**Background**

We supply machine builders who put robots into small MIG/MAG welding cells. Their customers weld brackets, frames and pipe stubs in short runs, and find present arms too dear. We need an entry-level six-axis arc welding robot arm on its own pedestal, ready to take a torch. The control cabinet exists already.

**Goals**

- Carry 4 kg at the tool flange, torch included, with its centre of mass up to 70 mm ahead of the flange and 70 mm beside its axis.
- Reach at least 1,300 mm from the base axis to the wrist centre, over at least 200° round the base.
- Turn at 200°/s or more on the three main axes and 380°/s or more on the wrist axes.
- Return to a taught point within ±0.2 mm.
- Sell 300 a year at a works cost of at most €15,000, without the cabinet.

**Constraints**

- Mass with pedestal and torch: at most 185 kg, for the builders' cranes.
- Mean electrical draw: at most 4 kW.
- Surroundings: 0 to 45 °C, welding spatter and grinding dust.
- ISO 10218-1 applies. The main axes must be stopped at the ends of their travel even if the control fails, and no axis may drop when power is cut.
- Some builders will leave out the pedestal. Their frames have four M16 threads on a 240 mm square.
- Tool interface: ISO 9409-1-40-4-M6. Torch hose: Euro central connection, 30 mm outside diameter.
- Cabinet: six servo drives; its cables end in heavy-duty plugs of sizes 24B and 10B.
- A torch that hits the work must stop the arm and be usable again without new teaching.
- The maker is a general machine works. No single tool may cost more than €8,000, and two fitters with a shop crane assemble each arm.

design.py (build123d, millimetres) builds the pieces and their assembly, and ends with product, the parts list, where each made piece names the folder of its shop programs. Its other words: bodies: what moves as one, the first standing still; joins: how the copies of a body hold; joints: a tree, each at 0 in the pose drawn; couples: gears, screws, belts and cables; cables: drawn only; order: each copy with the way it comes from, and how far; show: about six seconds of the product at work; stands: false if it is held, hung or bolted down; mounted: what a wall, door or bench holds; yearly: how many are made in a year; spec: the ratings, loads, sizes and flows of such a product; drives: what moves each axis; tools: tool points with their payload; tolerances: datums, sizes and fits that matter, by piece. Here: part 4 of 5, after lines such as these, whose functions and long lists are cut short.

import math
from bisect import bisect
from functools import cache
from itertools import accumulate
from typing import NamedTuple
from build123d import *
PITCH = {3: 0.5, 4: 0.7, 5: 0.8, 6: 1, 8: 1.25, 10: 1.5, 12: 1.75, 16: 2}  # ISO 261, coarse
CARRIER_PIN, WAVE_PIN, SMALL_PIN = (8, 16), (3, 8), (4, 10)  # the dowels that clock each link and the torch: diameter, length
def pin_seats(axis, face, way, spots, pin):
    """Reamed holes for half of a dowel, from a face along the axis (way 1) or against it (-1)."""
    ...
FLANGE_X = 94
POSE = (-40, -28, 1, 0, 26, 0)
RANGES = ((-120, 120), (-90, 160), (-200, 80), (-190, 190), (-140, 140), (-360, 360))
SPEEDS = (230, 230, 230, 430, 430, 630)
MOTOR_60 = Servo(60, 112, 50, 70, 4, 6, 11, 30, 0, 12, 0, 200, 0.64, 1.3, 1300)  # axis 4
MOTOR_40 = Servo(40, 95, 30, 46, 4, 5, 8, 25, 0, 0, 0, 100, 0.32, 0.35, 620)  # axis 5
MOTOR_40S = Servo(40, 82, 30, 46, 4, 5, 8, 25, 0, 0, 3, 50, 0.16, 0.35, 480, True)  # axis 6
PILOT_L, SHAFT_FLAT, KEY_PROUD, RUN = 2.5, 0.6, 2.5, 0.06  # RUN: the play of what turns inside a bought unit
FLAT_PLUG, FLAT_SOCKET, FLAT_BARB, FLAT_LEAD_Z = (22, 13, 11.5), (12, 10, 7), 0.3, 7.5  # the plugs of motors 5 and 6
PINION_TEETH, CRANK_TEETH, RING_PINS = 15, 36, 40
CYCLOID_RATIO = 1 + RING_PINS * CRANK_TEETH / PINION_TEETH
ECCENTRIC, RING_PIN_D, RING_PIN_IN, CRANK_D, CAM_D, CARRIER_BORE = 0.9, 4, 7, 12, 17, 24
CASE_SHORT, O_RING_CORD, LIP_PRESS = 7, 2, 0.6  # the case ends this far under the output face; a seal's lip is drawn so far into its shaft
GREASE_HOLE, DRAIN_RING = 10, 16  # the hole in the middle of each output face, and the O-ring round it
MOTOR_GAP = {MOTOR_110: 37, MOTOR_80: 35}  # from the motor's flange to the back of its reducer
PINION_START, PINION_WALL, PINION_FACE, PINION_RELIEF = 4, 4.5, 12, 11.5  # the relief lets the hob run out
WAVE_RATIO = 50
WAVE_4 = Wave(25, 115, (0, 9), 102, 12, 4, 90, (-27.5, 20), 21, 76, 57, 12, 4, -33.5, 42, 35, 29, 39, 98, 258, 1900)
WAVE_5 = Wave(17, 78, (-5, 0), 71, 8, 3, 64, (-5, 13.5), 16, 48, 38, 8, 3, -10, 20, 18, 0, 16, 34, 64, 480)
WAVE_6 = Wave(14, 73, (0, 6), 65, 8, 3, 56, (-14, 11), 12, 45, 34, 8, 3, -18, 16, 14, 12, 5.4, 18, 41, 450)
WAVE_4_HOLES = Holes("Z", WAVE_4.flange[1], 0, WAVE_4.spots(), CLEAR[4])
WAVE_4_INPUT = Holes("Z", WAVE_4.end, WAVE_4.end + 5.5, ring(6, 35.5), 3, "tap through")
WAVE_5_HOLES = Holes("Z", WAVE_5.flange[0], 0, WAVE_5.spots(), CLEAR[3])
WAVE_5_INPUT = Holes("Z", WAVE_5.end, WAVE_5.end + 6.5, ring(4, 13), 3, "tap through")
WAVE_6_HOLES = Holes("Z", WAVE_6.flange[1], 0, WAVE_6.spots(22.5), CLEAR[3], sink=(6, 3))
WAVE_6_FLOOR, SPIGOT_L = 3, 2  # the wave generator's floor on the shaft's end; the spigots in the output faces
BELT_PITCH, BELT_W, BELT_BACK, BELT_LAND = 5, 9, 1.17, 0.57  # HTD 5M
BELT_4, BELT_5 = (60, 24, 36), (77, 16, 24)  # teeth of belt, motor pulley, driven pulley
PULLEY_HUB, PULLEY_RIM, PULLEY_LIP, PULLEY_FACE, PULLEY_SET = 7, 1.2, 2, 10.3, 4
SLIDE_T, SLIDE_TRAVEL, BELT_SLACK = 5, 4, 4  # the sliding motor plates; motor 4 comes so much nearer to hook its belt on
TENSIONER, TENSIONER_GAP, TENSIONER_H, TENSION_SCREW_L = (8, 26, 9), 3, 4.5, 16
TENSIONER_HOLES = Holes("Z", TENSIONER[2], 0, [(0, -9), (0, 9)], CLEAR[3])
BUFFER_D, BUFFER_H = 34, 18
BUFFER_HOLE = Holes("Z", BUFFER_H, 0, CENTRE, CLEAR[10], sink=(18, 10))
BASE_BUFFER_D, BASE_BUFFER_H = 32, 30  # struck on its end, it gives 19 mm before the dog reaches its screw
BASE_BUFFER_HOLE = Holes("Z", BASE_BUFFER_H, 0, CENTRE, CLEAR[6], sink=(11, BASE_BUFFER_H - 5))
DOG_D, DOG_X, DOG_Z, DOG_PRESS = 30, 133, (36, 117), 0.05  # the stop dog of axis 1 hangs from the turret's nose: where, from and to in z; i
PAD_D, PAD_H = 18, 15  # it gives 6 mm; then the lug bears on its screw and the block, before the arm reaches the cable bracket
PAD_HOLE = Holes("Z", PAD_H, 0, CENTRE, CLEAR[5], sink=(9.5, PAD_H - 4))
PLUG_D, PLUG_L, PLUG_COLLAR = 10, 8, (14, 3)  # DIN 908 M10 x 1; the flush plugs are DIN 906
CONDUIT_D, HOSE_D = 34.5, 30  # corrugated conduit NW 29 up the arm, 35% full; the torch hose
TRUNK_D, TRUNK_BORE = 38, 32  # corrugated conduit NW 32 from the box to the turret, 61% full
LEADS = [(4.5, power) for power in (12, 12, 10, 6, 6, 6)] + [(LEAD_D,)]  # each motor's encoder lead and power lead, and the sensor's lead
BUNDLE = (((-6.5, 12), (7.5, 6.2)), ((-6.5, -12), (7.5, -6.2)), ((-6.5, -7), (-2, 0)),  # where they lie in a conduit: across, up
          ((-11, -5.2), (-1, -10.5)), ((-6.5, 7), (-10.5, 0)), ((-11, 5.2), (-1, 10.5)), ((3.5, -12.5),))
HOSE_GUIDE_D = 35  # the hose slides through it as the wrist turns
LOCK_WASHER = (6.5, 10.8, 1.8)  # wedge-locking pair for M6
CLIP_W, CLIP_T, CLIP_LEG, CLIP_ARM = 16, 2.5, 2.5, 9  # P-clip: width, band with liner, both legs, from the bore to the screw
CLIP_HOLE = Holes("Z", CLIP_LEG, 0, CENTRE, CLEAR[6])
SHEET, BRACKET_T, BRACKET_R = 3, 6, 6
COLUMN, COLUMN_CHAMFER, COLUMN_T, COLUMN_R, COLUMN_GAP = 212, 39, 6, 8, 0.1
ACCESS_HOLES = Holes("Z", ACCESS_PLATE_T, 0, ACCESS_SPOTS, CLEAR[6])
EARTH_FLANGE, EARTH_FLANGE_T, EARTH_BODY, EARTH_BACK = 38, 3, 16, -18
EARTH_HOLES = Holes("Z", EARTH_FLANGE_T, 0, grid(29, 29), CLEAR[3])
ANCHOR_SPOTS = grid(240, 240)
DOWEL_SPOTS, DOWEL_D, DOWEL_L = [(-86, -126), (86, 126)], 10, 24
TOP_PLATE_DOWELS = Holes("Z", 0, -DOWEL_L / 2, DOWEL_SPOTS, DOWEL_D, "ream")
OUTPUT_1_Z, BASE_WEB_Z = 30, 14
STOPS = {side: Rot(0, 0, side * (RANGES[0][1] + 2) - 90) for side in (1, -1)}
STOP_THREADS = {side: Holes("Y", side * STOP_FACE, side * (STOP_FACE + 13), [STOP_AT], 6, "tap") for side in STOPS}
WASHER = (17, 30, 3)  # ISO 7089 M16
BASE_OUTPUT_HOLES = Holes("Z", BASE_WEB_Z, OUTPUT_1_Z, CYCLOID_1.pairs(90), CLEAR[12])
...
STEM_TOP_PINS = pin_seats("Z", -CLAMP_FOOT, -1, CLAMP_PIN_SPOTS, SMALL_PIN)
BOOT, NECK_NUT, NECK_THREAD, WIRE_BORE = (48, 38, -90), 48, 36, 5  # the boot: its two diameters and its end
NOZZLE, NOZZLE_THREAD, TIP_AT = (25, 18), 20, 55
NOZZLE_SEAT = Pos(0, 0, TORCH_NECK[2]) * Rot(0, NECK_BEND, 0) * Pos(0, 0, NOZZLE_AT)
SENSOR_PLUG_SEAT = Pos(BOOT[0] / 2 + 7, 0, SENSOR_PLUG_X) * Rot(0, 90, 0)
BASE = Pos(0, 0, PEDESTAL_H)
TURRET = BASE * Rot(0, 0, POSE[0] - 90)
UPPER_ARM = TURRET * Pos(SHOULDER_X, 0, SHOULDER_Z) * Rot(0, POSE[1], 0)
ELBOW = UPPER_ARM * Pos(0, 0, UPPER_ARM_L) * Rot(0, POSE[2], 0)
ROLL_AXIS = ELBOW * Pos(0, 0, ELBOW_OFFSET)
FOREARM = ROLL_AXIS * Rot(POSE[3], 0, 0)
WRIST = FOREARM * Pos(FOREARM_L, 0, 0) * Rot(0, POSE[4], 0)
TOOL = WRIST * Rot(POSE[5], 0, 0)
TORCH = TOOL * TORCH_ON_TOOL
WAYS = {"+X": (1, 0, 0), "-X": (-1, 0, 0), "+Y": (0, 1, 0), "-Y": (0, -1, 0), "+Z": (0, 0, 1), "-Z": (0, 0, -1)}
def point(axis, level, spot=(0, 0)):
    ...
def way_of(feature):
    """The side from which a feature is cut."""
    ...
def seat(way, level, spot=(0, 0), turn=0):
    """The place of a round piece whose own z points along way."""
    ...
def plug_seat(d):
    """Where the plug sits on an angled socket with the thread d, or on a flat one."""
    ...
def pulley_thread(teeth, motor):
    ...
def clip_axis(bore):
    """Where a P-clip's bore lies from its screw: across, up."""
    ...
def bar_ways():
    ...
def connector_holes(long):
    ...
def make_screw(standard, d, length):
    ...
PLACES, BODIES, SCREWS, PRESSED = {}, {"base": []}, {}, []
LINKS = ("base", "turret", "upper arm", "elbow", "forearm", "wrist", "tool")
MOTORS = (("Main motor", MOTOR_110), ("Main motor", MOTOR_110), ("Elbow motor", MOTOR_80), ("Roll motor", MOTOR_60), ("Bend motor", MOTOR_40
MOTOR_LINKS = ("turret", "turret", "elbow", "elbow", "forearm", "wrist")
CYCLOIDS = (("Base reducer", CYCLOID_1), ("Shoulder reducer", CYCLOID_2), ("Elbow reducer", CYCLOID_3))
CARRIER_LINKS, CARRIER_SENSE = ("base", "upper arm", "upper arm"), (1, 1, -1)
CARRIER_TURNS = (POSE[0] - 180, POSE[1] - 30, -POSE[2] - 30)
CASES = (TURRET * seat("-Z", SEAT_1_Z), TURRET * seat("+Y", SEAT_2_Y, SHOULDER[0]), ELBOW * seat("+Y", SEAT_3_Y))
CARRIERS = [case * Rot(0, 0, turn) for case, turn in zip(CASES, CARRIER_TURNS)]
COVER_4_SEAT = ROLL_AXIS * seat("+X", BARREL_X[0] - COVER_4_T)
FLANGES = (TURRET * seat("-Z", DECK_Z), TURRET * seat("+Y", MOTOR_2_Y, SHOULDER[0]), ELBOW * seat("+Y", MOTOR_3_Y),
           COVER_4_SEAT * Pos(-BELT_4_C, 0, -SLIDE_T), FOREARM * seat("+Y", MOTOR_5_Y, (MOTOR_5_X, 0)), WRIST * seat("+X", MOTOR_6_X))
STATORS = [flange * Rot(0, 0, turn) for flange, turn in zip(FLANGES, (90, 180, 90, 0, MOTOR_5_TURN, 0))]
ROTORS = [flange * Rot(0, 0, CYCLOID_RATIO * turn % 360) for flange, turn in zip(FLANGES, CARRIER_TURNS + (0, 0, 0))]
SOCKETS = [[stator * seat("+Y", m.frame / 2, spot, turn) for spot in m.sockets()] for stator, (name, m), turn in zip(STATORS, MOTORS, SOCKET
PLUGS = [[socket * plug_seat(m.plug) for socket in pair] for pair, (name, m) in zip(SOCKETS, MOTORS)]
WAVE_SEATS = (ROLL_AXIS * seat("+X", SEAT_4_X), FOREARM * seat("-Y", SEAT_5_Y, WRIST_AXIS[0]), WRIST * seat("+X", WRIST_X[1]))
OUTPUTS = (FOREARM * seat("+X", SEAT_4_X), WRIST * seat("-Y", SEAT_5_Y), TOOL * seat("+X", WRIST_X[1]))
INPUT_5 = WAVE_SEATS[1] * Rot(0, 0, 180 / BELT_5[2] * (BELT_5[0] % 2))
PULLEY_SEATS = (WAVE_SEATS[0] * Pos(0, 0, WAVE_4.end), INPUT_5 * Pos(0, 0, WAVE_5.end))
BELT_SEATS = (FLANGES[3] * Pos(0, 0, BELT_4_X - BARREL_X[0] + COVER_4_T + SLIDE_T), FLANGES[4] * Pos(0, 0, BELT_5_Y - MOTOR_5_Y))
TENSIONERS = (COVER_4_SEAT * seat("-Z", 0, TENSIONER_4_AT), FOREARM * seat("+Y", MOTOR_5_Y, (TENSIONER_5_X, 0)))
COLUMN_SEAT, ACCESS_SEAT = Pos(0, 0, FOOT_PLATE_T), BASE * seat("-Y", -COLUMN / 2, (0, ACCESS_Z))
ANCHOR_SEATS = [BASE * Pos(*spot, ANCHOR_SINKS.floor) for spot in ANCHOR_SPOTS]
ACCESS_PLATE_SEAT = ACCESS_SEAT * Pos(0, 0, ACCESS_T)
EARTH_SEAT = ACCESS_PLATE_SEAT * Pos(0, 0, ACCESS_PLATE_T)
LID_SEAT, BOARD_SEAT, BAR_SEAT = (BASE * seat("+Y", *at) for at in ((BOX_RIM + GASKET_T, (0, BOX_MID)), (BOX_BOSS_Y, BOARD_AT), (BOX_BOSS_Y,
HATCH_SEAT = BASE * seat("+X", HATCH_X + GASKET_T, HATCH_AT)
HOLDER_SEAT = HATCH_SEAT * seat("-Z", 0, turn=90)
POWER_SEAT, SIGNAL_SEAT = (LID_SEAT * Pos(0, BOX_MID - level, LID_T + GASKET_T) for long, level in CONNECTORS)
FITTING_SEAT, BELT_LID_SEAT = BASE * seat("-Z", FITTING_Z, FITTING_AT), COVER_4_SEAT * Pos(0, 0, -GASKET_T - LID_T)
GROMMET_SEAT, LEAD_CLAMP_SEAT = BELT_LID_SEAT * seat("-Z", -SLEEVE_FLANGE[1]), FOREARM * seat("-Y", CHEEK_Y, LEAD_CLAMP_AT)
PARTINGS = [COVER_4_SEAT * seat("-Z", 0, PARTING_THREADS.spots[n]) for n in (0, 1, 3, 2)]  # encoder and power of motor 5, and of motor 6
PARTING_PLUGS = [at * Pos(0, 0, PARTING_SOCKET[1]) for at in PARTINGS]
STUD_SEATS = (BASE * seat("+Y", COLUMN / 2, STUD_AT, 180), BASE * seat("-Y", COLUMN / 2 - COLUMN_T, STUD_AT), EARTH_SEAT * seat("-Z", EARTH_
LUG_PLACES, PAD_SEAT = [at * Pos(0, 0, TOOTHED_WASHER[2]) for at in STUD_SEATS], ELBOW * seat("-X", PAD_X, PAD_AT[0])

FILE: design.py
DOG_SEAT, GUIDE_SEAT = TURRET * Pos(DOG_X, 0, DOG_Z[0]), UPPER_ARM * seat("+Y", GUIDE_Y, turn=180)
HUB_SEAT, RING_SEAT, ROOT_SEAT = FOREARM * seat("+X", HUB_X), ROLL_AXIS * seat("+X", BARREL_X[1]), FOREARM * seat("+X", HUB_X + HUB_L)
TRUNNION_SEAT, BEARING_SEAT, WRIST_COVER_SEAT = WRIST * seat("-Y", TRUNNION_Y), WRIST * seat("-Y", BEARING_Y), WRIST * seat("+X", WRIST_X[0] - GASKET_T - SHEET)
TOOL_FLANGE_SEAT, NOSE_SEAT, CAP_SEAT = (TOOL * seat("+X", x) for x in (FLANGE_X - TOOL_FLANGE_T, FLANGE_X, FLANGE_X + NOSE_L))
STEM_SEAT, TORCH_SEAT = TOOL * Pos(STEM_X, 0, NOSE_FLAT), TORCH * seat("+X", 0, turn=-90)
ADAPTER_SEAT = COVER_4_SEAT * seat("-Z", 0, ADAPTER_AT)
POST_SEAT = ELBOW * Pos(*POST_AT, BRACKET_Z[2])
CLIPS = (TURRET * seat("+Z", DECK_Z + BRACKET_T, TAIL_THREADS[0].spots[0], -90), TURRET * seat("+Y", TAIL_Y[3], TAIL_THREADS[1].spots[0], -45),
         ELBOW * TAB * seat("+Z", BRACKET_Z[3], BRACKET_THREAD.spots[0], -CLIP_LEAN), POST_SEAT * seat("+Z", POST_L, turn=-90))


def xyz(frame, *spot):
    return [round(v, 4) for v in (frame * Pos(*spot or (0, 0, 0))).position]


def heading(frame, way="+Z"):
    return [round(v, 6) for v in (frame * Pos(*WAYS.get(way, way))).position - frame.position]


def place(name, body, *frames):
    """Enters copies of a piece, and gives their names."""
    known = PLACES.setdefault(name, [])
    names = [f"{name}-{len(known) + k + 1}" for k in range(len(frames))]
    known += frames
    BODIES.setdefault(body, []).extend(names)
    return names


def put(names, frame, way, travel):
    return {"put": names, "from": heading(frame, way), "travel": travel}


def fit(name, body, frames, way="+Z", travel=60):
    """Copies that come in along one of their own axes."""
    frames = frames if isinstance(frames, list) else [frames]
    return put(place(name, body, *frames), frames[0], way, travel)


def singly(step, *path):
    """A step's copies one by one; with a path, they come by its moves, given from their places outward."""
    return [{"put": [copy], "path": list(path)} if path else step | {"put": [copy]} for copy in step["put"]]


def moves(frame, *offsets):
    return [[round(v, 3) for v in heading(frame, offset)] for offset in offsets]


def laid_on(name, body, frame, how):
    """For what bends on its way in. The endless belts are slipped over their pulleys and the O-rings stretched over their pilots: "wound" and "opened" stand for that"""
    return {"put": place(name, body, frame), "in_place": how}


def group(name, steps, frame, way, travel):
    return [{"group": name, "steps": steps}, put(["@" + name], frame, way, travel)]


def mouths(frame, holes):
    """Where the heads bear in these holes."""
    return [frame * seat(way_of(holes), holes.top, spot) * Pos(0, 0, -holes.sink[1]) for spot in holes.spots]


def screws(name, size, body, frames):
    standard, d, length = SCREWS[name] = size if isinstance(size[0], str) else ("ISO4762", *size)
    return fit(name, body, frames, travel=length + 2)


def dowels(name, body, frame, holes, pin, into):
    """Dowels that are driven half-way into these holes of a copy."""
    step = fit(name, body, [at * Pos(0, 0, -pin[1] / 2) for at in mouths(frame, holes)], travel=pin[1])
    PRESSED.extend([copy, into, "press"] for copy in step["put"])
    return step


def motor_steps(k):
    """Motor k + 1 on the bench, with its O-ring and pinion if it has them."""
    (name, m), link, stator, rotor = MOTORS[k], MOTOR_LINKS[k], STATORS[k], f"rotor {k + 1}"
    journal, wide, front, rear = m.inside()[:4]
    unit = [copy for part in ("housing", "stator", "brake", "encoder") for copy in place(f"{name} {part}", link, stator)]
    unit += place(f"{name} bearing", link, stator * Pos(0, 0, front), stator * Pos(0, 0, rear - wide)) + place(f"{name} socket", link, *SOCKETS[k]) + place(f"{name} rotor", rotor, ROTORS[k])
    steps = [{"put": unit + (place(f"{name} seal", link, stator) if m.key else [])}]
    if m.key:
        size = name.split()[0]
        steps += [fit(f"{name} O-ring", link, stator * Pos(0, 0, -O_RING_CORD / 4)), fit(f"{size} pinion", rotor, ROTORS[k]),
                  screws(f"{size} pinion screw", (m.end_screw, 35), rotor, ROTORS[k] * Pos(0, 0, MOTOR_GAP[m] + PINION_FACE))]
    return steps


def geared_motor(k, length):
    name, m = MOTORS[k]
    return [*group(f"motor {k + 1}", motor_steps(k), STATORS[k], "-Z", 70), screws(f"{name} screw", (m.screw, length), MOTOR_LINKS[k], mouths(STATORS[k], m.holes()))]


def belted_motor(k, length):
    """Motor k + 1 on its sliding plate, with its pulley."""
    (name, m), link, rotor = MOTORS[k], MOTOR_LINKS[k], f"rotor {k + 1}"
    pulley = BELT_SEATS[k - 3] * Pos(0, 0, -PULLEY_HUB - PULLEY_RIM - PULLEY_FACE / 2)
    return [*motor_steps(k), fit(f"{name} plate", link, FLANGES[k]), screws(f"{name} screw", (m.screw, length), link, mouths(STATORS[k], m.holes())), fit(f"{name} pulley", rotor, pulley),
            screws("Pulley set screw", ("ISO4026", PULLEY_SET, 5), rotor, pulley * seat("+X", m.shaft / 2 - SHAFT_FLAT + 5, (0, PULLEY_HUB / 2)))]


def tensioner(k):
    at, link = TENSIONERS[k], MOTOR_LINKS[k + 3]
    bolt = at * seat("+X", TENSION_SCREW_L - TENSIONER_GAP - TENSIONER[0] / 2, (0, TENSIONER_H))
    return [*group(f"tensioner {k + 4}", [fit("Tensioner", link, at), screws("Tension bolt", ("ISO4017", 4, TENSION_SCREW_L), link, bolt)], at, "+Z", 40),
            screws("Tensioner screw", (3, 14), link, mouths(at, TENSIONER_HOLES))]


def plug_names(d):
    return [f"{use} plug M{d}" if d else f"Flat {use.lower()} plug" for use in ("Encoder", "Motor")]


def plugs(k):
    d = MOTORS[k][1].plug
    return [fit(name, MOTOR_LINKS[k], at, travel=d or FLAT_SOCKET[2] + 2) for name, at in zip(plug_names(d), PLUGS[k])]


def crank_seats(k):
    return [CARRIERS[k] * Pos(*spot) * Rot(0, 0, -RING_PINS * CARRIER_TURNS[k] % 360) for spot in CYCLOIDS[k][1].cranks()]

def cycloid_steps(k, length):
    """Reducer k + 1 goes into its housing over its O-ring."""
    (name, c), link, case = CYCLOIDS[k], MOTOR_LINKS[k], CASES[k]
    (low, high), throw = c.room(), math.radians(-RING_PINS * CARRIER_TURNS[k])
    unit = place(f"{name} case", link, case) + place(f"{name} bearing", link, case * Pos(0, 0, low - 7), case * Pos(0, 0, high + 1)) + place(f"{name} seal", link, case * Pos(0, 0, c.out - CASE_SHORT - 5))
    unit += place(f"{name} carrier", CARRIER_LINKS[k], CARRIERS[k])
    for n, crank in enumerate(crank_seats(k), 1):
        unit += place(f"{name} crank", f"crank {k + 1}{'abc'[n - 1]}", crank)
    for side, disc in ((1, "inner"), (-1, "outer")):
        unit += place(f"{name} {disc} disc", f"{disc} disc {k + 1}", CARRIERS[k] * Pos(side * ECCENTRIC * math.cos(throw), side * ECCENTRIC * math.sin(throw)))
    return [*group(f"reducer {k + 1}", [{"put": unit}, laid_on(f"{name} O-ring", link, case * Pos(0, 0, -5), "opened")], case, "+Z", 90),
            screws(f"{name} screw", (c.screw, length), link, mouths(case, c.holes())), dowels("Carrier dowel", CARRIER_LINKS[k], CARRIERS[k], c.pin_seat(), CARRIER_PIN, f"{name} carrier-1")]


def wave_unit(name, k, generator, body):
    link = MOTOR_LINKS[k + 3]
    return place(f"{name} housing", link, WAVE_SEATS[k]) + place(f"{name} bearing", link, WAVE_SEATS[k]) + place(f"{name} flexspline", LINKS[k + 4], OUTPUTS[k]) + place(f"{name} wave generator", body, generator)


def output_dowel(body, frame, holes, into):
    return dowels("Output dowel", body, frame, holes, WAVE_PIN, into)


def buffers(body, frame, way, level, spots):
    seats = [frame * seat(way, level, spot) for spot in spots]
    return [fit("Buffer", body, seats, travel=30), screws("Buffer screw", (10, 20), body, [mouths(at, BUFFER_HOLE)[0] for at in seats])]


def base_buffer(seats):
    return [fit("Base buffer", "base", seats, travel=20), screws("Base buffer screw", (6, 16), "base", mouths(seats[0], BASE_BUFFER_HOLE)) | {"travel": BASE_BUFFER_H + 10}]


def clip(name, body, at, screw):
    (leg,) = mouths(at, CLIP_HOLE)
    return [fit(name, body, at, travel=20), fit("Lock washer", body, leg, travel=20), screws(*screw, body, leg * Pos(0, 0, LOCK_WASHER[2]))]


def earth_lug(k):
    """A ring terminal on its toothed washer, under the earth screw's head or under a nut."""
    top = LUG_PLACES[k] * Pos(0, 0, LUG_T)
    return [fit("Toothed washer", "base", STUD_SEATS[k], travel=12), fit("Earth lug", "base", LUG_PLACES[k], travel=12),
            fit("Earth nut", "base", top, travel=12) if k else screws("Earth screw", (STUD_D, 16), "base", top)]


def connector(name, at, long):
    return [fit(f"{name} seal", "base", at * Pos(0, 0, -GASKET_T), travel=20), fit(name, "base", at, travel=20), screws("Connector screw", (4, 10), "base", mouths(at, connector_holes(long)))]


def fork_cover(side):
    """Gasket and cover are alike on both sides, turned over."""
    gasket = FOREARM * seat("+Y" if side > 0 else "-Y", side * FORK_Y)
    cover = gasket * Pos(0, 0, GASKET_T)
    return [fit("Fork gasket", "forearm", gasket, travel=20), fit("Fork cover", "forearm", cover, travel=20), screws("Fork cover screw", ("ISO7380", 3, 10), "forearm", mouths(cover, FORK_COVER_HOLES))]


BRACKET_SCREW, CLIP_SCREW = ("Bracket screw", (6, 16)), ("Clip screw", (6, 10))
ORDER = [  # screws go in with medium-strength thread lock; the elbow cover and the roll motor plate lie on flange sealant
    # the pedestal
    {"put": place("Foot plate", "base", Location())},
    fit("Front shell", "base", COLUMN_SEAT), fit("Rear shell", "base", COLUMN_SEAT * Rot(0, 0, 180), "-Y"), fit("Top plate", "base", BASE), fit("Access frame", "base", ACCESS_SEAT),
    *earth_lug(0), *earth_lug(1),
    *group("access plate", [fit("Access plate", "base", ACCESS_PLATE_SEAT), fit("Earth socket", "base", EARTH_SEAT),
                            screws("Earth socket screw", ("ISO7380", 3, 8), "base", mouths(EARTH_SEAT, EARTH_HOLES)), *earth_lug(2)], ACCESS_SEAT, "+Z", 40),
    screws("Access plate screw", (6, 14), "base", mouths(ACCESS_PLATE_SEAT, ACCESS_HOLES)),
    dowels("Base dowel", "base", BASE, TOP_PLATE_DOWELS, (DOWEL_D, DOWEL_L), "Top plate-1"),
    # axis 1
    *group("axis 1", [fit("Turret", "turret", TURRET), fit("Stop dog", "turret", DOG_SEAT, "-Z", 65),
                      screws("Sealing screw", ("ISO4026", 8, 8), "turret", mouths(TURRET, MOTOR_1_THREADS)), *cycloid_steps(0, 30),  # with thread sealant
                      *group("base", [fit("Base", "base", BASE), fit("Drain O-ring", "base", BASE * Pos(0, 0, OUTPUT_1_Z - O_RING_CORD / 4))], BASE, "-Z", 60),
                      screws("Carrier screw", (12, 35), "base", mouths(BASE, BASE_OUTPUT_HOLES)), fit("Grease plug", "base", mouths(BASE, BASE_PLUG), travel=12)], BASE, "+Z", 40),
    *({"put": place("Anchor washer", "base", at), "path": [[0, 0, 20], [u / 2, v / 2, 0]]} for at, (u, v) in zip(ANCHOR_SEATS, ANCHOR_SPOTS)),
    screws("Anchor bolt", (16, 40), "base", [at * Pos(0, 0, WASHER[2]) for at in ANCHOR_SEATS]),
    *(step for side, at in STOPS.items() for step in base_buffer(mouths(BASE * at, STOP_THREADS[side]))),
    *geared_motor(0, 25), fit("Grease plug", "turret", mouths(TURRET, TURRET_PLUGS[0]), travel=12),
    # axis 2
    *cycloid_steps(1, 25), fit("Grease plug", "turret", mouths(TURRET, TURRET_PLUGS[1]), travel=12), *geared_motor(1, 25),
    *buffers("turret", TURRET, "+Y", TURRET_BUFFER_Y, TURRET_BUFFERS),
    *group("upper arm", [fit("Upper arm", "upper arm", UPPER_ARM), *(fit("Flush plug", "upper arm", mouths(UPPER_ARM, holes)[0] * Pos(0, 0, -2), travel=12) for holes in ARM_PLUGS),
                         fit("Drain O-ring", "upper arm", [UPPER_ARM * seat("-Y", y + O_RING_CORD / 4, axis[0]) for y, axis in ARM_OUTPUTS], travel=30)], UPPER_ARM, "+Y", 60),
    screws("Carrier screw", (12, 35), "upper arm", mouths(UPPER_ARM, SHOULDER_HOLES)),
    # axes 3 and 4
    *group("elbow", [
        fit("Elbow housing", "elbow", ELBOW), *cycloid_steps(2, 25), fit("Grease plug", "elbow", mouths(ELBOW, ELBOW_PLUGS), travel=12), *geared_motor(2, 20),
        *buffers("elbow", ELBOW, "+Y", ELBOW_BUFFER_Y, ELBOW_BUFFER), fit("Stop pad", "elbow", PAD_SEAT, travel=20), screws("Stop pad screw", (5, 12), "elbow", mouths(PAD_SEAT, PAD_HOLE)),
        put(wave_unit("Roll reducer", 0, WAVE_SEATS[0], "input 4"), ROLL_AXIS, "+X", 100), screws("Roll reducer screw", (4, 16), "elbow", mouths(WAVE_SEATS[0], WAVE_4_HOLES)),
        # the belt is hooked on its motor at the bench; with the motor slid in, the large pulley goes through the window into the slack belt
        *group("roll drive", [fit("Elbow cover", "elbow", COVER_4_SEAT), fit("Parting socket", "elbow", PARTINGS, travel=25), *group("motor 4", belted_motor(3, 10), FLANGES[3], "-Z", 40),
                              *singly(screws("Roll slide screw", (4, 10), "elbow", [FLANGES[3] * seat("-Z", 0, spot) for spot in SLIDE_4_SPOTS])),
                              laid_on("Roll belt", "elbow", BELT_SEATS[0], "wound")], COVER_4_SEAT, "-Z", 40),
        screws("Elbow cover screw", ("ISO10642", 4, 12), "elbow", mouths(COVER_4_SEAT, COVER_4_HOLES)),
        fit("Roll pulley", "input 4", PULLEY_SEATS[0], "-Z", 40), screws("Roll pulley screw", (3, 12), "input 4", mouths(PULLEY_SEATS[0], PULLEY_4_HOLES)), *tensioner(0),
        fit("Belt lid gasket", "elbow", COVER_4_SEAT * Pos(0, 0, -GASKET_T), "-Z", 10), fit("Belt lid", "elbow", BELT_LID_SEAT, "-Z", 10),
        screws("Belt lid screw", (3, 10), "elbow", mouths(BELT_LID_SEAT, BELT_LID_HOLES)),
        fit("Cable sleeve", "elbow", BELT_LID_SEAT, "-Z", 110), screws("Sleeve screw", (3, 8), "elbow", mouths(BELT_LID_SEAT, SLEEVE_HOLES)),
        output_dowel("forearm", OUTPUTS[0], WAVE_4.pin_seat(), "Roll reducer flexspline-1"), fit("Output hub", "forearm", HUB_SEAT, travel=30),
        screws("Hub screw", (4, 14), "forearm", mouths(HUB_SEAT, HUB_HOLES)),
        *group("front ring", [fit("Seal ring", "elbow", RING_SEAT), fit("Shaft seal", "elbow", RING_SEAT * seat("+Z", -SEAL[2]), travel=20), fit("Front ring", "elbow", RING_SEAT, travel=20),
                              screws("Seal ring screw", (4, 16), "elbow", mouths(RING_SEAT, RING_SEAL_HOLES))], RING_SEAT, "+Z", 30),
        screws("Front ring screw", (6, 14), "elbow", mouths(RING_SEAT, RING_HOLES))], ELBOW, "-Y", 40),
    screws("Elbow carrier screw", (10, 30), "upper arm", mouths(UPPER_ARM, ELBOW_HOLES)),
    # axes 5 and 6
    *group("forearm", [
        fit("Forearm", "forearm", FOREARM), dowels("Dowel", "forearm", FOREARM, NECK_PIN_HOLE, SMALL_PIN, "Forearm-1"),
        fit("Forearm flange", "forearm", ROOT_SEAT, "-Z", 20), screws("Neck screw", (5, 20), "forearm", mouths(ROOT_SEAT, NECK_HOLES)),
        dowels("Dowel", "forearm", ROOT_SEAT, pin_seats("Z", 0, 1, ROOT_PIN, SMALL_PIN), SMALL_PIN, "Forearm flange-1"),
        *group("reducer 5", [{"put": wave_unit("Bend reducer", 1, INPUT_5, "input 5")}, fit("Bend pulley", "input 5", PULLEY_SEATS[1], "-Z", 20),
                             screws("Bend pulley screw", (3, 8), "input 5", mouths(PULLEY_SEATS[1], PULLEY_5_HOLES))], FOREARM, "+Y", 50),
        screws("Bend reducer screw", (3, 10), "forearm", mouths(WAVE_SEATS[1], WAVE_5_HOLES)),
        # the wrist housing and the tool flange get their pins at the bench, so that the press does not bear on a reducer
        *group("wrist housing", [fit("Wrist housing", "wrist", WRIST), output_dowel("wrist", WRIST, WRIST_PIN, "Wrist housing-1")], WRIST, "-Y", 110),
        screws("Wrist screw", (3, 10), "wrist", mouths(WRIST, WRIST_OUTPUT_HOLES)),
        fit("Trunnion", "wrist", TRUNNION_SEAT, travel=20), screws("Trunnion screw", (3, 8), "wrist", mouths(TRUNNION_SEAT, TRUNNION_HOLES)),
        put(place("Bearing inner ring", "wrist", BEARING_SEAT) + place("Bearing outer ring", "forearm", BEARING_SEAT), BEARING_SEAT, "+Z", 20),
        fit("Trunnion bush", "wrist", TRUNNION_SEAT, travel=20), fit("Cheek", "forearm", FOREARM, "-Y", 30), screws("Cheek screw", (5, 16), "forearm", mouths(FOREARM, CHEEK_HOLES)),
        dowels("Cheek dowel", "forearm", FOREARM, FOREARM_PIN_HOLES, CHEEK_PIN, "Forearm-1") | {"travel": 25},
        {"group": "motor 6", "steps": [*motor_steps(5), *plugs(5)]}, {"put": ["@motor 6"], "path": moves(WRIST, (-27, 0, 0), (0, -2, 12.6), (-120, 0, 0))},
        screws("Flange motor screw", (4, 12), "wrist", mouths(WRIST, MOTOR_6_HOLES)), fit("Wrist gasket", "wrist", WRIST_COVER_SEAT * Pos(0, 0, SHEET), "-Z", 10),
        fit("Wrist cover", "wrist", WRIST_COVER_SEAT, "-Z", 10), screws("Wrist cover screw", ("ISO7380", 3, 10), "wrist", mouths(WRIST_COVER_SEAT, WRIST_COVER_HOLES)),
        put(wave_unit("Flange reducer", 2, WAVE_SEATS[2], "rotor 6"), WRIST, "+X", 40),
        screws("Flange reducer screw", (3, 8), "wrist", mouths(WAVE_SEATS[2], WAVE_6_HOLES)),
        screws("Wave generator screw", (3, 8), "rotor 6", ROTORS[5] * Pos(0, 0, MOTOR_40S.reach + WAVE_6_FLOOR)),
        screws("Wrist blanking screw", ("ISO4026", 6, 8), "wrist", mouths(WRIST, WRIST_PLUGS)),
        *group("tool flange", [fit("Tool flange", "tool", TOOL_FLANGE_SEAT), output_dowel("tool", TOOL_FLANGE_SEAT, pin_seats("Z", 0, 1, TOOL_FLANGE_PINS[1].spots, WAVE_PIN), "Tool flange-1"),
                               dowels("Tool pin", "tool", TOOL_FLANGE_SEAT, TOOL_FLANGE_PINS[0], (ISO_PIN, PIN_L), "Tool flange-1")], TOOL_FLANGE_SEAT, "+Z", 20),
        screws("Tool flange screw", (3, 12), "tool", mouths(TOOL_FLANGE_SEAT, TOOL_FLANGE_HOLES)),
        *group("motor 5", belted_motor(4, 10) + plugs(4), FLANGES[4], "+Z", 140),
        screws("Bend slide screw", (4, 12), "forearm", [FLANGES[4] * Pos(*spot, SLIDE_T) for spot in SLIDE_5_SPOTS]), *tensioner(1),
        fit("Wrist grommet", "wrist", TRUNNION_SEAT, travel=25), fit("Lead clamp", "forearm", LEAD_CLAMP_SEAT, travel=20), screws("Lead clamp screw", (4, 10), "forearm", mouths(LEAD_CLAMP_SEAT, LEAD_CLAMP_HOLE)),
        laid_on("Bend belt", "forearm", BELT_SEATS[1], "wound"), *fork_cover(1), *fork_cover(-1)], FOREARM, "+X", 30),
    *singly(screws("Forearm screw", (5, 16), "forearm", mouths(ROOT_SEAT, ROOT_HOLES))),
    # the harness and what carries it
    fit("Box gasket", "base", BASE * seat("+Y", COLUMN / 2, (0, BOX_MID)), travel=20),
    *group("box", [fit("Connector box", "base", BASE), fit("Conduit fitting", "base", FITTING_SEAT, travel=20),
                   screws("Conduit fitting screw", (4, 12), "base", mouths(FITTING_SEAT, FITTING_HOLES))], BASE, "+Y", 60),
    screws("Connector box screw", (6, 16), "base", mouths(BASE, BOX_HOLES)),
    fit("Earth bar", "base", BAR_SEAT), screws("Earth bar screw", (4, 16), "base", mouths(BAR_SEAT, BAR_HOLES)),
    fit("Battery board", "base", BOARD_SEAT), screws("Board screw", (3, 8), "base", mouths(BOARD_SEAT, BOARD_HOLES)),
    fit("Battery lid gasket", "base", HATCH_SEAT * Pos(0, 0, -GASKET_T), travel=20),
    *group("battery lid", [fit("Battery lid", "base", HATCH_SEAT), fit("Cell holder", "base", HOLDER_SEAT), screws("Cell holder screw", ("ISO7380", 3, 6), "base", mouths(HOLDER_SEAT, HOLDER_HOLES)),
                           put(place("Encoder cell", "base", *(HOLDER_SEAT * seat("+X", -CELL[1] / 2, spot) for spot in CELL_SPOTS)), HOLDER_SEAT, "+Z", 60)], HATCH_SEAT, "+Z", 30),
    screws("Battery lid screw", (4, 16), "base", mouths(HATCH_SEAT, HATCH_HOLES)),
    fit("Connector gasket", "base", LID_SEAT * Pos(0, 0, -GASKET_T), travel=20),
    fit("Connector plate", "base", LID_SEAT, travel=20), screws("Connector plate screw", (4, 12), "base", mouths(LID_SEAT, LID_HOLES)),
    *connector("Robot cable connector", POWER_SEAT, POWER_CONNECTOR[0]), *connector("Signal connector", SIGNAL_SEAT, SIGNAL_CONNECTOR[0]),
    fit("Tail bracket", "turret", TURRET, travel=20), screws(*BRACKET_SCREW, "turret", mouths(TURRET, TAIL_HOLES)),
    *clip("Trunk clip", "turret", CLIPS[0], CLIP_SCREW), *clip("Conduit clip", "turret", CLIPS[1], CLIP_SCREW),
    laid_on("Arm tie", "upper arm", UPPER_ARM * Pos(0, 0, ARM_TIE_Z), "tied"),
    fit("Spacer", "upper arm", [UPPER_ARM * seat("+Y", ARM_Y[1], spot) for spot in GUIDE_SPOTS], travel=20),
    fit("Guide plate", "upper arm", GUIDE_SEAT, travel=20), screws("Guide plate screw", ("ISO7380", 5, 50), "upper arm", mouths(GUIDE_SEAT, GUIDE_HOLES)),
    *(laid_on("Conduit tie", "upper arm", UPPER_ARM * Pos(0, 0, z), "tied") for z in GUIDE_TIES),
    *group("elbow bracket", [fit("Elbow bracket", "elbow", ELBOW), fit("Hose post", "elbow", POST_SEAT, travel=20), screws(*BRACKET_SCREW, "elbow", mouths(ELBOW, BRACKET_POST_HOLE))], ELBOW, "+Y", 80),
    screws(*BRACKET_SCREW, "elbow", mouths(ELBOW, BRACKET_HOLES)),
    *clip("Conduit clip", "elbow", CLIPS[2], CLIP_SCREW), *clip("Hose guide", "elbow", CLIPS[3], BRACKET_SCREW),
    *(step for k in range(4) for step in plugs(k)), fit("Grommet", "elbow", GROMMET_SEAT, travel=15),
    *(fit(name, "elbow", at, travel=PARTING_M) for name, at in zip(plug_names(PARTING_M) * 2, PARTING_PLUGS)),
    # the torch, and the anchor of its hose
    fit("Hose adapter", "elbow", ADAPTER_SEAT, travel=45), screws("Hose adapter screw", (4, 10), "elbow", mouths(ADAPTER_SEAT, ADAPTER_HOLES)), fit("Hose plug", "elbow", ADAPTER_SEAT, travel=20),
    put(place("Collision sensor hub", "tool", NOSE_SEAT) + place("Collision sensor", "torch", NOSE_SEAT), NOSE_SEAT, "+Z", 20),
    screws("Collision sensor screw", (6, 12), "tool", mouths(NOSE_SEAT, NOSE_HOLES)) | {"travel": NOSE_L + 10},
    fit("Flange cap", "torch", CAP_SEAT, travel=20), screws("Flange cap screw", (3, 10), "torch", mouths(CAP_SEAT, NOSE_CAP_HOLES)), fit("Sensor nut", "torch", CAP_SEAT * Pos(0, 0, NOSE_CAP_T), travel=20),
    dowels("Dowel", "torch", NOSE_SEAT, NOSE_PINS, SMALL_PIN, "Collision sensor-1"),
    fit("Torch stem", "torch", STEM_SEAT, travel=20), screws("Stem screw", (6, 30), "torch", mouths(STEM_SEAT, STEM_HOLES)),
    dowels("Dowel", "torch", TORCH, STEM_TOP_PINS, SMALL_PIN, "Torch stem-1"),
    fit("Torch clamp", "torch", TORCH, travel=20), screws("Clamp screw", (5, 16), "torch", mouths(TORCH, CLAMP_HOLES)),
    fit("Torch body", "torch", TORCH_SEAT, "-Z", 90), screws("Pinch screw", (5, 16), "torch", mouths(TORCH, PINCH_HOLES)),
    fit("Sensor plug", "torch", TORCH_SEAT * SENSOR_PLUG_SEAT, travel=SENSOR_PLUG), put(place("Torch neck", "torch", TORCH_SEAT) + place("Neck nut", "torch", TORCH_SEAT), TORCH_SEAT, "+Z", 30),
    fit("Contact tip", "torch", TORCH_SEAT * NOZZLE_SEAT * Pos(0, 0, TIP_AT), travel=20), fit("Gas nozzle", "torch", TORCH_SEAT * NOZZLE_SEAT, travel=100),
]


def placed(name, piece):
    return [at * piece for at in PLACES[name]]


def screwed(name):
    return placed(name, make_screw(*SCREWS[name]))


# ------------------------------------------------------------------ the parts list
ORANGE, DARK, GREY, BLACK = "#f4600c paint", "#4b4b4e paint", "#86888b paint", "#1d1d1f paint"
S235, ALU, SHEET_ALU, CAST_ALU = "mild steel S235", "aluminium 6061-T6", "aluminium 5052-H32", "aluminium A356"
MADE = {
    "Foot plate": (S235, DARK), "Front shell": (S235, DARK), "Rear shell": (S235, DARK), "Top plate": (S235, DARK), "Access frame": (S235, DARK), "Access plate": (S235, DARK),
    "Base": ("cast iron", DARK), "Connector box": (CAST_ALU, DARK), "Connector plate": (S235, "zinc steel"), "Battery board": ("FR4", "green plastic"),
    "Turret": ("ductile iron", ORANGE), "Stop dog": ("quenched and tempered steel 42CrMo4", "blackened steel"), "Tail bracket": (S235, DARK),
    "Main pinion": ("case-hardening steel 16MnCr5", "steel"), "Elbow pinion": ("case-hardening steel 16MnCr5", "steel"),
    "Upper arm": ("ductile iron", ORANGE), "Guide plate": (S235, "#6c7073 paint"), "Spacer": (ALU, BLACK),
    "Elbow housing": (CAST_ALU, ORANGE), "Elbow cover": (SHEET_ALU, GREY), "Elbow bracket": (S235, "#6c7073 paint"), "Hose post": (ALU, BLACK),
    "Roll motor plate": (S235, "zinc steel"), "Bend motor plate": (S235, "zinc steel"), "Tensioner": ("steel C45", "blackened steel"), "Roll pulley": (ALU, "aluminium"), "Bend pulley": (ALU, "aluminium"),
    "Cable sleeve": ("acetal (POM)", "white plastic"), "Output hub": ("steel C45", "steel"), "Seal ring": (ALU, "aluminium"), "Front ring": (ALU, "#6c7073 paint"), "Forearm flange": ("steel C45", "zinc steel"),
    "Forearm": (CAST_ALU, ORANGE), "Cheek": (ALU, "#2f2f31 paint"), "Fork cover": (SHEET_ALU, GREY), "Fork gasket": ("rubber NBR", "black rubber"),
    "Wrist housing": (ALU, GREY), "Wrist cover": (SHEET_ALU, GREY), "Trunnion": ("steel C45", "zinc steel"), "Tool flange": ("stainless steel 303", "stainless steel"),
    "Flange cap": (ALU, "aluminium"), "Torch stem": (ALU, "aluminium"), "Torch clamp": (ALU, "aluminium"), "Belt lid": (SHEET_ALU, GREY),
    **{name: ("rubber NBR", "black rubber") for name in ("Belt lid gasket", "Wrist gasket", "Connector gasket", "Box gasket", "Battery lid gasket")},
    "Battery lid": (SHEET_ALU, DARK), "Trunnion bush": ("acetal (POM)", "white plastic"),
}


def bought(name, material, finish, grams, *threads, **more):
    return {"bought": name, "material": material, "finish": finish, "grams": round(grams, 1), **({"threads": [t for some in threads for t in some]} if threads else {}), **more}


def tapped(holes):
    return [{"male": False, "d": holes.d, "pitch": holes.pitch, "from": list(point(holes.axis, holes.top, spot)), "to": list(point(holes.axis, holes.floor, spot))} for spot in holes.spots]


def thread(male, d, pitch, start, end, at=Location()):
    return [{"male": male, "d": d, "pitch": pitch, "from": xyz(at, 0, 0, start), "to": xyz(at, 0, 0, end)}]


def o_ring(bore):
    return {"bought": f"ORING {bore}x{O_RING_CORD}"}


PLUG_RATINGS = {23: "630 V 30 A", 17: "630 V 15 A", 12: "630 V 8 A", 0: "250 V 5 A"}


def plug_pieces(d):
    kinds = ("8-pole encoder plug", f"6-pole servo power plug with leading earth, {PLUG_RATINGS[d]}")
    if not d:
        return {name: bought(f"{kind}, screened, flat, keyed and latching, with cable clamp, IP65", "pa66", "black plastic", 4) for name, kind in zip(plug_names(d), kinds)}
    return {name: bought(f"{kind}, screened, keyed, circular M{d} x 1", "brass", "#55554f paint", 0.005 * d ** 3, thread(False, d, 1, -0.5 * d, 0)) for name, kind in zip(plug_names(d), kinds)}

def motor_pieces(name, m):
    unit = f"AC servo motor, {m.frame} frame, {m.watts} W, {m.torque} N m, 3000 rpm, 6000 rpm at most, 24 V spring brake {m.brake} N m, absolute encoder 17 bit, "
    unit += f"short keyed shaft {m.shaft} x {m.reach} with oil seal" if m.key else f"flatted shaft {m.shaft} x {m.reach}" + ", tapped flange" * m.tapped
    pieces = {f"{name} housing": bought(unit, "aluminium", BLACK, 0.26 * m.grams, *[tapped(m.holes())] if m.tapped else ()), f"{name} stator": bought(unit, "steel", "copper", 0.38 * m.grams),
              f"{name} rotor": bought(unit, "steel", "steel", 0.17 * m.grams, *[tapped(m.end_thread())] if m.end_screw else ()),
              f"{name} brake": bought(unit, "steel", "blackened steel", 0.12 * m.grams), f"{name} encoder": bought(unit, "plastic", "green plastic", 0.02 * m.grams),
              f"{name} bearing": bought(unit, "bearing steel", "steel", 0.015 * m.grams),
              f"{name} socket": bought(unit, "zinc", "#3a3a38 paint", 0.01 * m.grams, *[thread(True, m.plug, 1, -0.5 * m.plug, 0, plug_seat(m.plug))] if m.plug else ())}
    greased = {f"{name} O-ring": o_ring(m.pilot + 2), f"{name} seal": bought(unit, "rubber", "black rubber", 0.2 * m.shaft, flexible=True)}
    return pieces | plug_pieces(m.plug) | (greased if m.key else {})


def cycloid_pieces(name, c):
    unit = f"two-stage cycloidal reducer, {c.od} outside, {CYCLOID_RATIO:.0f} to 1, {c.torque} N m, with main bearings"
    return {f"{name} case": bought(unit, "steel", "blackened steel", 0.34 * c.grams), f"{name} bearing": bought(unit, "bearing steel", "steel", 0.02 * c.grams),
            f"{name} seal": bought(unit, "rubber", "black rubber", 0.003 * c.grams, flexible=True), f"{name} carrier": bought(unit, "steel", "blackened steel", 0.35 * c.grams, tapped(c.threads())),
            f"{name} crank": bought(unit, "steel", "steel", 0.025 * c.grams), **{f"{name} {disc} disc": bought(unit, "bearing steel", "steel", 0.096 * c.grams) for disc in ("inner", "outer")},
            f"{name} O-ring": o_ring(c.body - 3)}


def wave_pieces(name, w, kind, *threads):
    unit = f"strain wave reducer, {kind} unit {w.size}, {WAVE_RATIO} to 1, {w.torque} N m, with crossed roller bearing for a moment of {w.tilt} N m, sealed and greased for life"
    return {f"{name} housing": bought(unit, "steel", "steel", 0.63 * w.grams), f"{name} bearing": bought(unit, "bearing steel", "steel", 0.05 * w.grams),
            f"{name} flexspline": bought(unit, "steel", "steel", 0.18 * w.grams, tapped(w.threads())), f"{name} wave generator": bought(unit, "steel", "steel", 0.14 * w.grams, *threads)}


def belt_pieces(name, belt, motor):
    return {f"{name} belt": bought(f"timing belt round-tooth 5 mm, {BELT_W} wide, endless, {belt[0] * BELT_PITCH} long, {belt[0]} teeth", "rubber", "black rubber", 0.15 * belt[0], flexible=True),
            f"{name} motor pulley": bought(f"timing pulley HTD 5M, {belt[1]} teeth, {BELT_W} mm belt, bore {motor.shaft}", "aluminium", "aluminium", 0.07 * belt[1] ** 2, tapped(pulley_thread(belt[1], motor)))}


WRIST_BEARING = "thin section bearing {} x {} x {}, radial, 2.9 kN, 61806-2RS C3, sealed and greased for life".format(*BEARING)
SENSOR = f"torch collision sensor, spring-loaded, trips at {NOSE_TRIP} N m, gives {NOSE_GIVE} degrees all round, reseats within 0.03 mm, opening contact 24 V, for ISO 9409-1-40-4-M6"
SWAN_NECK = f"swan neck, {NECK_BEND} degrees, indexed, with coupling nut and gas diffuser"
PIECES = {name: {"folder": name.lower().replace(" ", "_"), "material": material, "finish": finish} for name, (material, finish) in MADE.items()}
for name, motor in MOTORS:
    PIECES |= motor_pieces(name, motor)
for name, cycloid in CYCLOIDS:
    PIECES |= cycloid_pieces(name, cycloid)
PIECES |= wave_pieces("Roll reducer", WAVE_4, "hollow", tapped(WAVE_4_INPUT)) | wave_pieces("Bend reducer", WAVE_5, "flat", tapped(WAVE_5_INPUT)) | wave_pieces("Flange reducer", WAVE_6, "cup")
PIECES |= belt_pieces("Roll", BELT_4, MOTOR_60) | belt_pieces("Bend", BELT_5, MOTOR_40)
BLACK_SCREWS = ("Anchor bolt", "Carrier screw", "Elbow carrier screw", "Forearm screw", "Buffer screw", "Wrist blanking screw", "Main motor screw", "Elbow motor screw")
PIECES |= {name: {"bought": f"{standard} M{d}x{length}", "finish": "blackened steel" if name in BLACK_SCREWS else "zinc steel"} for name, (standard, d, length) in SCREWS.items()}
PIECES |= {
    "Base dowel": {"bought": f"ISO2338 {DOWEL_D}x{DOWEL_L}"}, "Cheek dowel": {"bought": "ISO2338 {}x{}".format(*CHEEK_PIN)}, "Tool pin": {"bought": f"ISO2338 {ISO_PIN}x{PIN_L}"},
    "Anchor washer": {"bought": "ISO7089 M16"}, "Drain O-ring": o_ring(DRAIN_RING), "Sensor nut": {"bought": f"ISO4035 M{NOSE_STUD[0]}"},
    **{name: {"bought": "ISO2338 {}x{}".format(*pin)} for name, pin in (("Carrier dowel", CARRIER_PIN), ("Output dowel", WAVE_PIN), ("Dowel", SMALL_PIN))},
    "Grease plug": bought("screw plug DIN908 M10x1, steel, hexagon socket 5, with captive seal", S235, "zinc steel", 7.3, thread(True, PLUG_D, 1, 0, -PLUG_L)),
    "Buffer": bought(f"stop buffer {BUFFER_D} x {BUFFER_H}, polyurethane on a steel bush, for M10", "polyurethane", "black rubber", 45),
    "Base buffer": bought(f"stop buffer {BASE_BUFFER_D} x {BASE_BUFFER_H}, polyurethane on a steel plate, for M6", "polyurethane", "black rubber", 38),
    "Flush plug": bought("taper screw plug DIN906 M10x1, steel, hexagon socket 5", S235, "blackened steel", 3.9, thread(True, PLUG_D, 1, 0, -PLUG_L)),
    "Stop pad": bought(f"stop buffer {PAD_D} x {PAD_H}, polyurethane on a steel bush, for M5", "polyurethane", "black rubber", 9),
    "Shaft seal": bought("rotary shaft seal {} x {} x {}, type A, nbr".format(*SEAL), "rubber", "black rubber", 83, flexible=True),
    "Bearing inner ring": bought(WRIST_BEARING, "bearing steel", "steel", 13), "Bearing outer ring": bought(WRIST_BEARING, "bearing steel", "steel", 12),
    "Earth socket": bought("earthing socket 6 mm, square flange, black nickel, with a stud M5", "brass", "blackened steel", 70, thread(True, STUD_D, PITCH[STUD_D], EARTH_BACK, EARTH_BACK - 9)),
    "Earth bar": bought(f"earth bar {BAR[0]} x {BAR[2]}, {BAR_WAYS} screw terminals to 6 mm2", "brass", "brass", 48),
    "Toothed washer": bought("serrated lock washer DIN6798 A {} x {} x {}".format(*TOOTHED_WASHER), "steel", "zinc steel", 0.25), "Earth nut": {"bought": f"ISO4032 M{STUD_D}"},
    "Earth lug": bought(f"crimp ring terminal for M{STUD_D}, 2.5 mm2", "copper", "tin", 1.2),
    "Grommet": bought("split sealing insert for a {} mm bore, for two leads of {} and two of {} mm".format(SLEEVE[1], *LEADS[5]), "rubber", "black rubber", 4),
    "Wrist grommet": bought("split sealing insert for a {} mm bore, for leads of {} and {} mm".format(BUSH_BORE, *WRIST_CORES), "rubber", "black rubber", 3),
    "Lead clamp": bought("split cable clamp for leads of {} and {} mm, for M4".format(*LEADS[5]), "pa66", "black plastic", 1.5),
    "Parting socket": bought(f"panel socket M{PARTING_M} x 1, screened, keyed as its plug, {PLUG_RATINGS[PARTING_M]} for power", "brass", "nickel", 18,
                             thread(True, PARTING_THREADS.d, PARTING_THREADS.pitch, 0, -8), thread(True, PARTING_M, 1, PARTING_SOCKET[1] - PARTING_M / 2, PARTING_SOCKET[1])),
    "Lock washer": bought("wedge-locking washer pair for M6, {} x {} x {}".format(*LOCK_WASHER), "steel", "zinc steel", 0.8),
    "Robot cable connector": bought("heavy-duty bulkhead connector 24B, keyed, modular: 3 x 3 contacts 40 A 690 V, 2 x 6 contacts 16 A 500 V, 12 contacts 10 A, and earth", "aluminium", GREY, 420),
    "Signal connector": bought("heavy-duty bulkhead connector 10B, keyed, EMC housing, 42 contacts 10 A 250 V and screen clamp", "aluminium", GREY, 230),
    "Robot cable connector seal": bought("flange gasket for bulkhead housing 24B, nbr", "rubber", "black rubber", 3),
    "Signal connector seal": bought("flange gasket for bulkhead housing 10B, nbr", "rubber", "black rubber", 2),
    "Conduit fitting": bought(f"conduit flange NW {TRUNK_BORE} with gasket and sealing insert for thirteen leads", "pa66", "black plastic", 45),
    "Cell holder": bought("battery holder, 2 x AA in separate bays, with four leads", "plastic", "black plastic", 9),
    "Encoder cell": bought("lithium primary cell ER14505, 3.6 V, 2.6 Ah", "steel", "#6a3fa0 plastic", 18),
    "Conduit clip": bought(f"P-clip {CONDUIT_D} mm, band {CLIP_W} wide, rubber-lined steel, M6", "zinc steel", "#3a3c3e paint", 21),
    "Trunk clip": bought(f"P-clip {TRUNK_D} mm, band {CLIP_W} wide, rubber-lined steel, M6", "zinc steel", "#3a3c3e paint", 23),
    "Hose guide": bought(f"P-clip {HOSE_GUIDE_D} mm, band {CLIP_W} wide, nylon-coated steel, M6", "zinc steel", "#3a3c3e paint", 22),
    "Arm tie": bought("cable tie 7.6 x 370, nylon, 540 N", "pa66", "black plastic", 5, flexible=True), "Conduit tie": bought("cable tie 7.6 x 200, nylon, 540 N", "pa66", "black plastic", 3, flexible=True),
    "Collision sensor hub": bought(SENSOR, "steel", "blackened steel", 160),
    "Collision sensor": bought(SENSOR, "aluminium", "aluminium", 440, *map(tapped, NOSE_THREADS), thread(True, NOSE_STUD[0], 1.25, NOSE_L, NOSE_L + NOSE_STUD[1])),
    "Sensor plug": bought(f"3-pole sensor plug M{SENSOR_PLUG} x 1, keyed, 60 V 3 A", "brass", BLACK, 3, thread(False, SENSOR_PLUG, 1, -SENSOR_PLUG / 2, 0)),
    # the torch is one bought set: its gas ports, liner and nozzle insulator are not drawn
    "Torch body": bought("robot MIG/MAG torch body, gas-cooled, 350 A, keyed insulated shank 40, with a socket for the collision sensor", "brass", "#55524f plastic", 520,
                         thread(True, NECK_THREAD, 1.5, CLAMP_L / 2 + 2, CLAMP_L / 2 + 22), thread(True, SENSOR_PLUG, 1, -SENSOR_PLUG / 2, 0, SENSOR_PLUG_SEAT)),
    "Hose adapter": bought("Euro central adapter for a MIG/MAG torch, 400 A, insulated flange, with ends for wire, gas, current and two control cores", "brass", "black plastic", 260,
                           thread(True, *ADAPTER_THREAD)),
    "Hose plug": bought("Euro central plug of the torch hose, with coupling nut and bend guard", "brass", "black plastic", 240, thread(False, *ADAPTER_THREAD[:2], ADAPTER_THREAD[2] + 1, ADAPTER_THREAD[3])),
    "Torch neck": bought(SWAN_NECK, "brass", "nickel", 400, thread(True, NOZZLE_THREAD, 1.5, 0, 15, NOZZLE_SEAT), thread(False, 6, 1, TIP_AT, TIP_AT - 9, NOZZLE_SEAT)),
    "Neck nut": bought(SWAN_NECK, "brass", "nickel", 160, thread(False, NECK_THREAD, 1.5, CLAMP_L / 2 + 3, CLAMP_L / 2 + 22)),
    "Gas nozzle": bought("gas nozzle, conical, 15 mouth, M20 x 1.5", "copper", "copper", 110, thread(False, NOZZLE_THREAD, 1.5, 0, 15)),
    "Contact tip": bought("contact tip M6, for wire 1.0", "copper", "copper", 14, thread(True, 6, 1, 0, -8)),
}


# ------------------------------------------------------------------ joints and gearing
def hinge(name, on, moves, frame, way="+Z", **more):
    return {"name": name, "type": "hinge", "on": on, "moves": moves, "at": xyz(frame), "axis": heading(frame, way), **more}


def motor_copy(k, part):
    return f"{MOTORS[k][0]} {part}-{2 if k == 1 else 1}"


AXES = ((CASES[0], "-Z"), (CASES[1], "+Z"), (CASES[2], "+Z"), (WAVE_SEATS[0], "+Z"), (WAVE_SEATS[1], "-Z"), (WAVE_SEATS[2], "+Z"))
JOINTS = [hinge(f"axis {k + 1}", LINKS[k], LINKS[k + 1], *AXES[k], range=[end - POSE[k] for end in RANGES[k]]) for k in range(6)]
JOINTS += [hinge(f"rotor {k + 1}", MOTOR_LINKS[k], f"rotor {k + 1}", FLANGES[k]) for k in range(6)]
JOINTS += [hinge(f"input {k + 4}", MOTOR_LINKS[k + 3], f"input {k + 4}", *AXES[k + 3]) for k in range(2)]
JOINTS += [{"name": "collision", "type": "ball", "on": "tool", "moves": "torch", "at": xyz(NOSE_SEAT, 0, 0, NOSE_HUB / 2), "axis": heading(NOSE_SEAT),
            "range": {way: [-NOSE_GIVE, NOSE_GIVE] for way in ("tilt", "lean", "turn")}, "holds_by": ["Collision sensor hub-1", "Collision sensor-1"]}]
COUPLES = [{"follows": "input 4", "drive": "axis 4", "ratio": -WAVE_RATIO, "between": ["Roll reducer wave generator-1", "Roll reducer flexspline-1"], "unit": True},
           {"follows": "rotor 4", "drive": "input 4", "between": ["Roll motor pulley-1", "Roll pulley-1"], "belt": "Roll belt-1"},
           {"follows": "input 5", "drive": "axis 5", "ratio": -WAVE_RATIO, "between": ["Bend reducer wave generator-1", "Bend reducer flexspline-1"], "unit": True},
           {"follows": "rotor 5", "drive": "input 5", "between": ["Bend motor pulley-1", "Bend pulley-1"], "belt": "Bend belt-1"},
           {"follows": "rotor 6", "drive": "axis 6", "ratio": -WAVE_RATIO, "between": ["Flange reducer wave generator-1", "Flange reducer flexspline-1"], "unit": True}]
for k, (name, cycloid) in enumerate(CYCLOIDS):
    axis, cranks, (low, high), output = f"axis {k + 1}", crank_seats(k), cycloid.room(), ("case", "carrier", "case")[k]
    for n, letter in enumerate("abc"):
        JOINTS.append(hinge(f"crank {k + 1}{letter}", CARRIER_LINKS[k], f"crank {k + 1}{letter}", cranks[n]))
        COUPLES.append({"follows": f"crank {k + 1}{letter}", "drive": f"inner disc {k + 1}", "ratio": -1, "between": [f"{name} crank-{n + 1}", f"{name} inner disc-1"], "unit": True})
    for side, disc in ((1, "inner"), (-1, "outer")):
        JOINTS.append(hinge(f"{disc} disc {k + 1}", f"crank {k + 1}a", f"{disc} disc {k + 1}", cranks[0] * Pos(side * ECCENTRIC, 0, (low + high) / 2 - side * (high - low) / 4)))
        COUPLES.append({"follows": f"{disc} disc {k + 1}", "drive": axis, "ratio": RING_PINS * CARRIER_SENSE[k], "between": [f"{name} {disc} disc-1", f"{name} {output}-1"], "unit": True})
    COUPLES.append({"follows": f"rotor {k + 1}", "drive": axis, "ratio": CYCLOID_RATIO * CARRIER_SENSE[k], "between": [("Main pinion-1", "Main pinion-2", "Elbow pinion-1")[k], f"{name} crank-1"], "planet": True})
TORQUES = ((395, 1030), (395, 1030), (198, 270), (33, 95), (16, 34), (5.4, 18))  # rated and peak: the motor through its gearing, or the reducer's limit; drive 3 is limited to spare reducer 4's bearing
DRIVES = [{"joint": f"axis {k + 1}", "by": [motor_copy(k, "stator"), motor_copy(k, "rotor")], "rated": rated, "peak": peak, "speed": SPEEDS[k], "brake": True} for k, (rated, peak) in enumerate(TORQUES)]
JOINS = [[shell, plate, "weld"] for shell in ("Front shell-1", "Rear shell-1") for plate in ("Foot plate-1", "Top plate-1")]
JOINS += [["Front shell-1", "Rear shell-1", "weld"], ["Access frame-1", "Front shell-1", "weld"], ["Shaft seal-1", "Seal ring-1", "press"], ["Bearing inner ring-1", "Trunnion-1", "press"],
          ["Arm tie-1", "Upper arm-1", "tie"], ["Torch clamp-1", "Torch body-1", "clamp"], ["Grommet-1", "Cable sleeve-1", "press"], ["Trunnion bush-1", "Trunnion-1", "press"],
          ["Wrist grommet-1", "Trunnion bush-1", "press"], ["Stop dog-1", "Turret-1", "press"]]
JOINS += [[f"{a}-{n}", b, how] for a, b, how in (("Conduit tie", "Guide plate-1", "tie"), ("Encoder cell", "Cell holder-1", "snap")) for n in (1, 2)]
JOINS += [[f"{plug}-{6 - k}", f"{MOTORS[k][0]} socket-{n}", "snap"] for k in (4, 5) for n, plug in enumerate(plug_names(0), 1)]
JOINS += PRESSED  # Dowels and the tool pin are m6 in H7 holes: tapped in


# ------------------------------------------------------------------ cables
def via(body, frame, *spots):
    """Points of a cable's way, each (x, y, z), or (x, y, z) and its direction."""
    return [(body, Vector(xyz(frame, *spot[:3])), Vector(heading(frame, spot[3:])).normalized() if spot[3:] else None) for spot in spots]


def aimed(points):
    """Where no direction is given, a cable follows the circle through a point and its neighbours."""
    for k, (body, at, way) in enumerate(points):
        if way is None:
            before, after = at - points[k - 1][1], points[k + 1][1] - at
            way = (before / before.length ** 2 + after / after.length ** 2).normalized()
        yield body, at, way


def cable(d, finish, *runs):
    return {"d": d, "finish": finish, "through": [[body, [round(v, 2) for v in at], [round(v, 4) for v in way]] for body, at, way in aimed([p for run in runs for p in run])]}


def arc(centre, r, side, on, eighths=2):
    """So many eighths of a turn about centre: it starts on this side of it, heading on."""
    side, on = Vector(WAYS[side]), Vector(WAYS[on])
    return [(*(Vector(centre) + (side * math.cos(t) + on * math.sin(t)) * r), *(on * math.cos(t) - side * math.sin(t))) for t in (k * math.pi / 4 for k in range(eighths + 1))]


def lead(k, n, *runs):
    """The encoder lead (n = 0) or the power lead (n = 1) of motor k + 1."""
    return cable(LEADS[k][n], SHEATH, *runs)


def to_plug(k, n):
    d = MOTORS[k][1].plug
    return via(MOTOR_LINKS[k], PLUGS[k][n], (0, 0, d, 0, 0, -1) if d else (FLAT_PLUG[0] / 2, 0, FLAT_LEAD_Z, -1, 0, 0))


def in_clip(k, along, sense, off=(0, 0)):
    across, up = clip_axis((TRUNK_D, CONDUIT_D, CONDUIT_D, HOSE_GUIDE_D)[k])
    return via(("turret", "turret", "elbow", "elbow")[k], CLIPS[k], *((across + off[0], sense * y, up + off[1], 0, sense, 0) for y in along))


def from_conduit(clip, k, n):
    """Where a lead leaves the end of the first conduit (clip 0) or of the second (clip 2)."""
    return in_clip(clip, [CONDUIT_ENDS[clip]], -1 if clip else 1, BUNDLE[k][n])


def in_fitting(k, n, level, aside=0):
    across, up = BUNDLE[k][n]
    return via("base", BASE, (up + aside, FITTING_AT[1] + across, level, 0, 0, -1))


def signal_loop(k):
    """From the signal connector through a slack S down into the conduit; the seven leads lie side by side."""
    x, r, z = 5 * SIGNAL_ROW[k], 16, SIGNAL_CONNECTOR[1]
    bends = arc((x, CONTACTS_Y, z + 1), r, "-Z", "-Y") + arc((x, CONTACTS_Y - 2 * r, z + 1), r, "+Y", "+Z", 4)[1:]
    return via("base", BASE, *bends, (x, CONTACTS_Y - 3 * r, z - 40, 0, 0, -1)) + in_fitting(k, 0, SHEATH_END) + in_fitting(k, 0, FITTING_Z - 10)


def at_bar(way):
    """Out of a terminal of the earth bar."""
    return via("base", BAR_SEAT, (-BAR[0] / 2, bar_ways()[way], BAR_WAY_Z, -1, 0, 0))


def at_lug(k, sense):
    return via("base", LUG_PLACES[k], (-LUG_BARREL[2], 0, LUG_BARREL[0] / 2 + 0.1, sense, 0, 0))


def power_in_box(k, slack, to_bar):
    """A power lead's sheath ends over the fitting. Its earth core goes to the bar, and the others in a slack loop to their module of the connector."""
    d = LEADS[k][1]
    return [lead(k, 1, in_fitting(k, 1, SHEATH_END), in_fitting(k, 1, FITTING_Z - 10)),
            cable(d / 2, SHEATH, via("base", BASE, (MODULE_PITCH * MODULES[k], CONTACTS_Y, POWER_CONNECTOR[1] + 10, 0, -1, 0), *slack), in_fitting(k, 1, SHEATH_END, -d / 5)),
            cable(2, EARTH, at_bar(EARTH_WAYS[k]), via("base", BASE, *to_bar), in_fitting(k, 1, SHEATH_END, d / 3))]


def loom(points, side, across, up):
    """One of several leads that keep their places side by side along a way."""
    for body, at, way in aimed(points):
        side = (side - way * side.dot(way)).normalized()
        yield body, at + side * across + side.cross(way) * up, way


def between_conduits(k, n):
    """The leads that go on up the arm, from the first conduit to the second."""
    return loom(in_clip(0, [CONDUIT_ENDS[0]], 1) + TAIL_BUNDLE + in_clip(1, [CONDUIT_ENDS[1]], 1), Vector(heading(CLIPS[0], "+X")), *BUNDLE[k][n])


def to_parting(k, n):
    return via("elbow", PARTINGS[2 * k - 8 + n], (0, 0, PARTING_SOCKET[0], 0, 0, 1))


def through_forearm(k, n):
    """From its parting plug round to the grommet, which holds it; it twists over the forearm's length."""
    u, v = GROMMET_SPOTS[(0, 1, 3, 2)[2 * k - 8 + n]]
    plug = PARTING_PLUGS[2 * k - 8 + n]
    y, z = xyz(ROLL_AXIS.inverse() * plug)[1:]
    r = (z + v) / 2
    half_turn = [(x, y + (u - y) * (1 - math.cos(m * math.pi / 4)) / 2, level) for m, (x, _, level, *_) in enumerate(arc((LOOP_4_X, 0, z - r), r, "+Z", "-X", 4))]
    return (via("elbow", plug, (0, 0, PARTING_M, 0, 0, 1)) + via("elbow", ROLL_AXIS, *half_turn[1:4], (40, u, -v, 1, 0, 0), (BARREL_X[0], u, -v, 1, 0, 0))
            + via("forearm", FOREARM, (170, u, -v, 1, 0, 0), (420, u, -v, 1, 0, 0)))
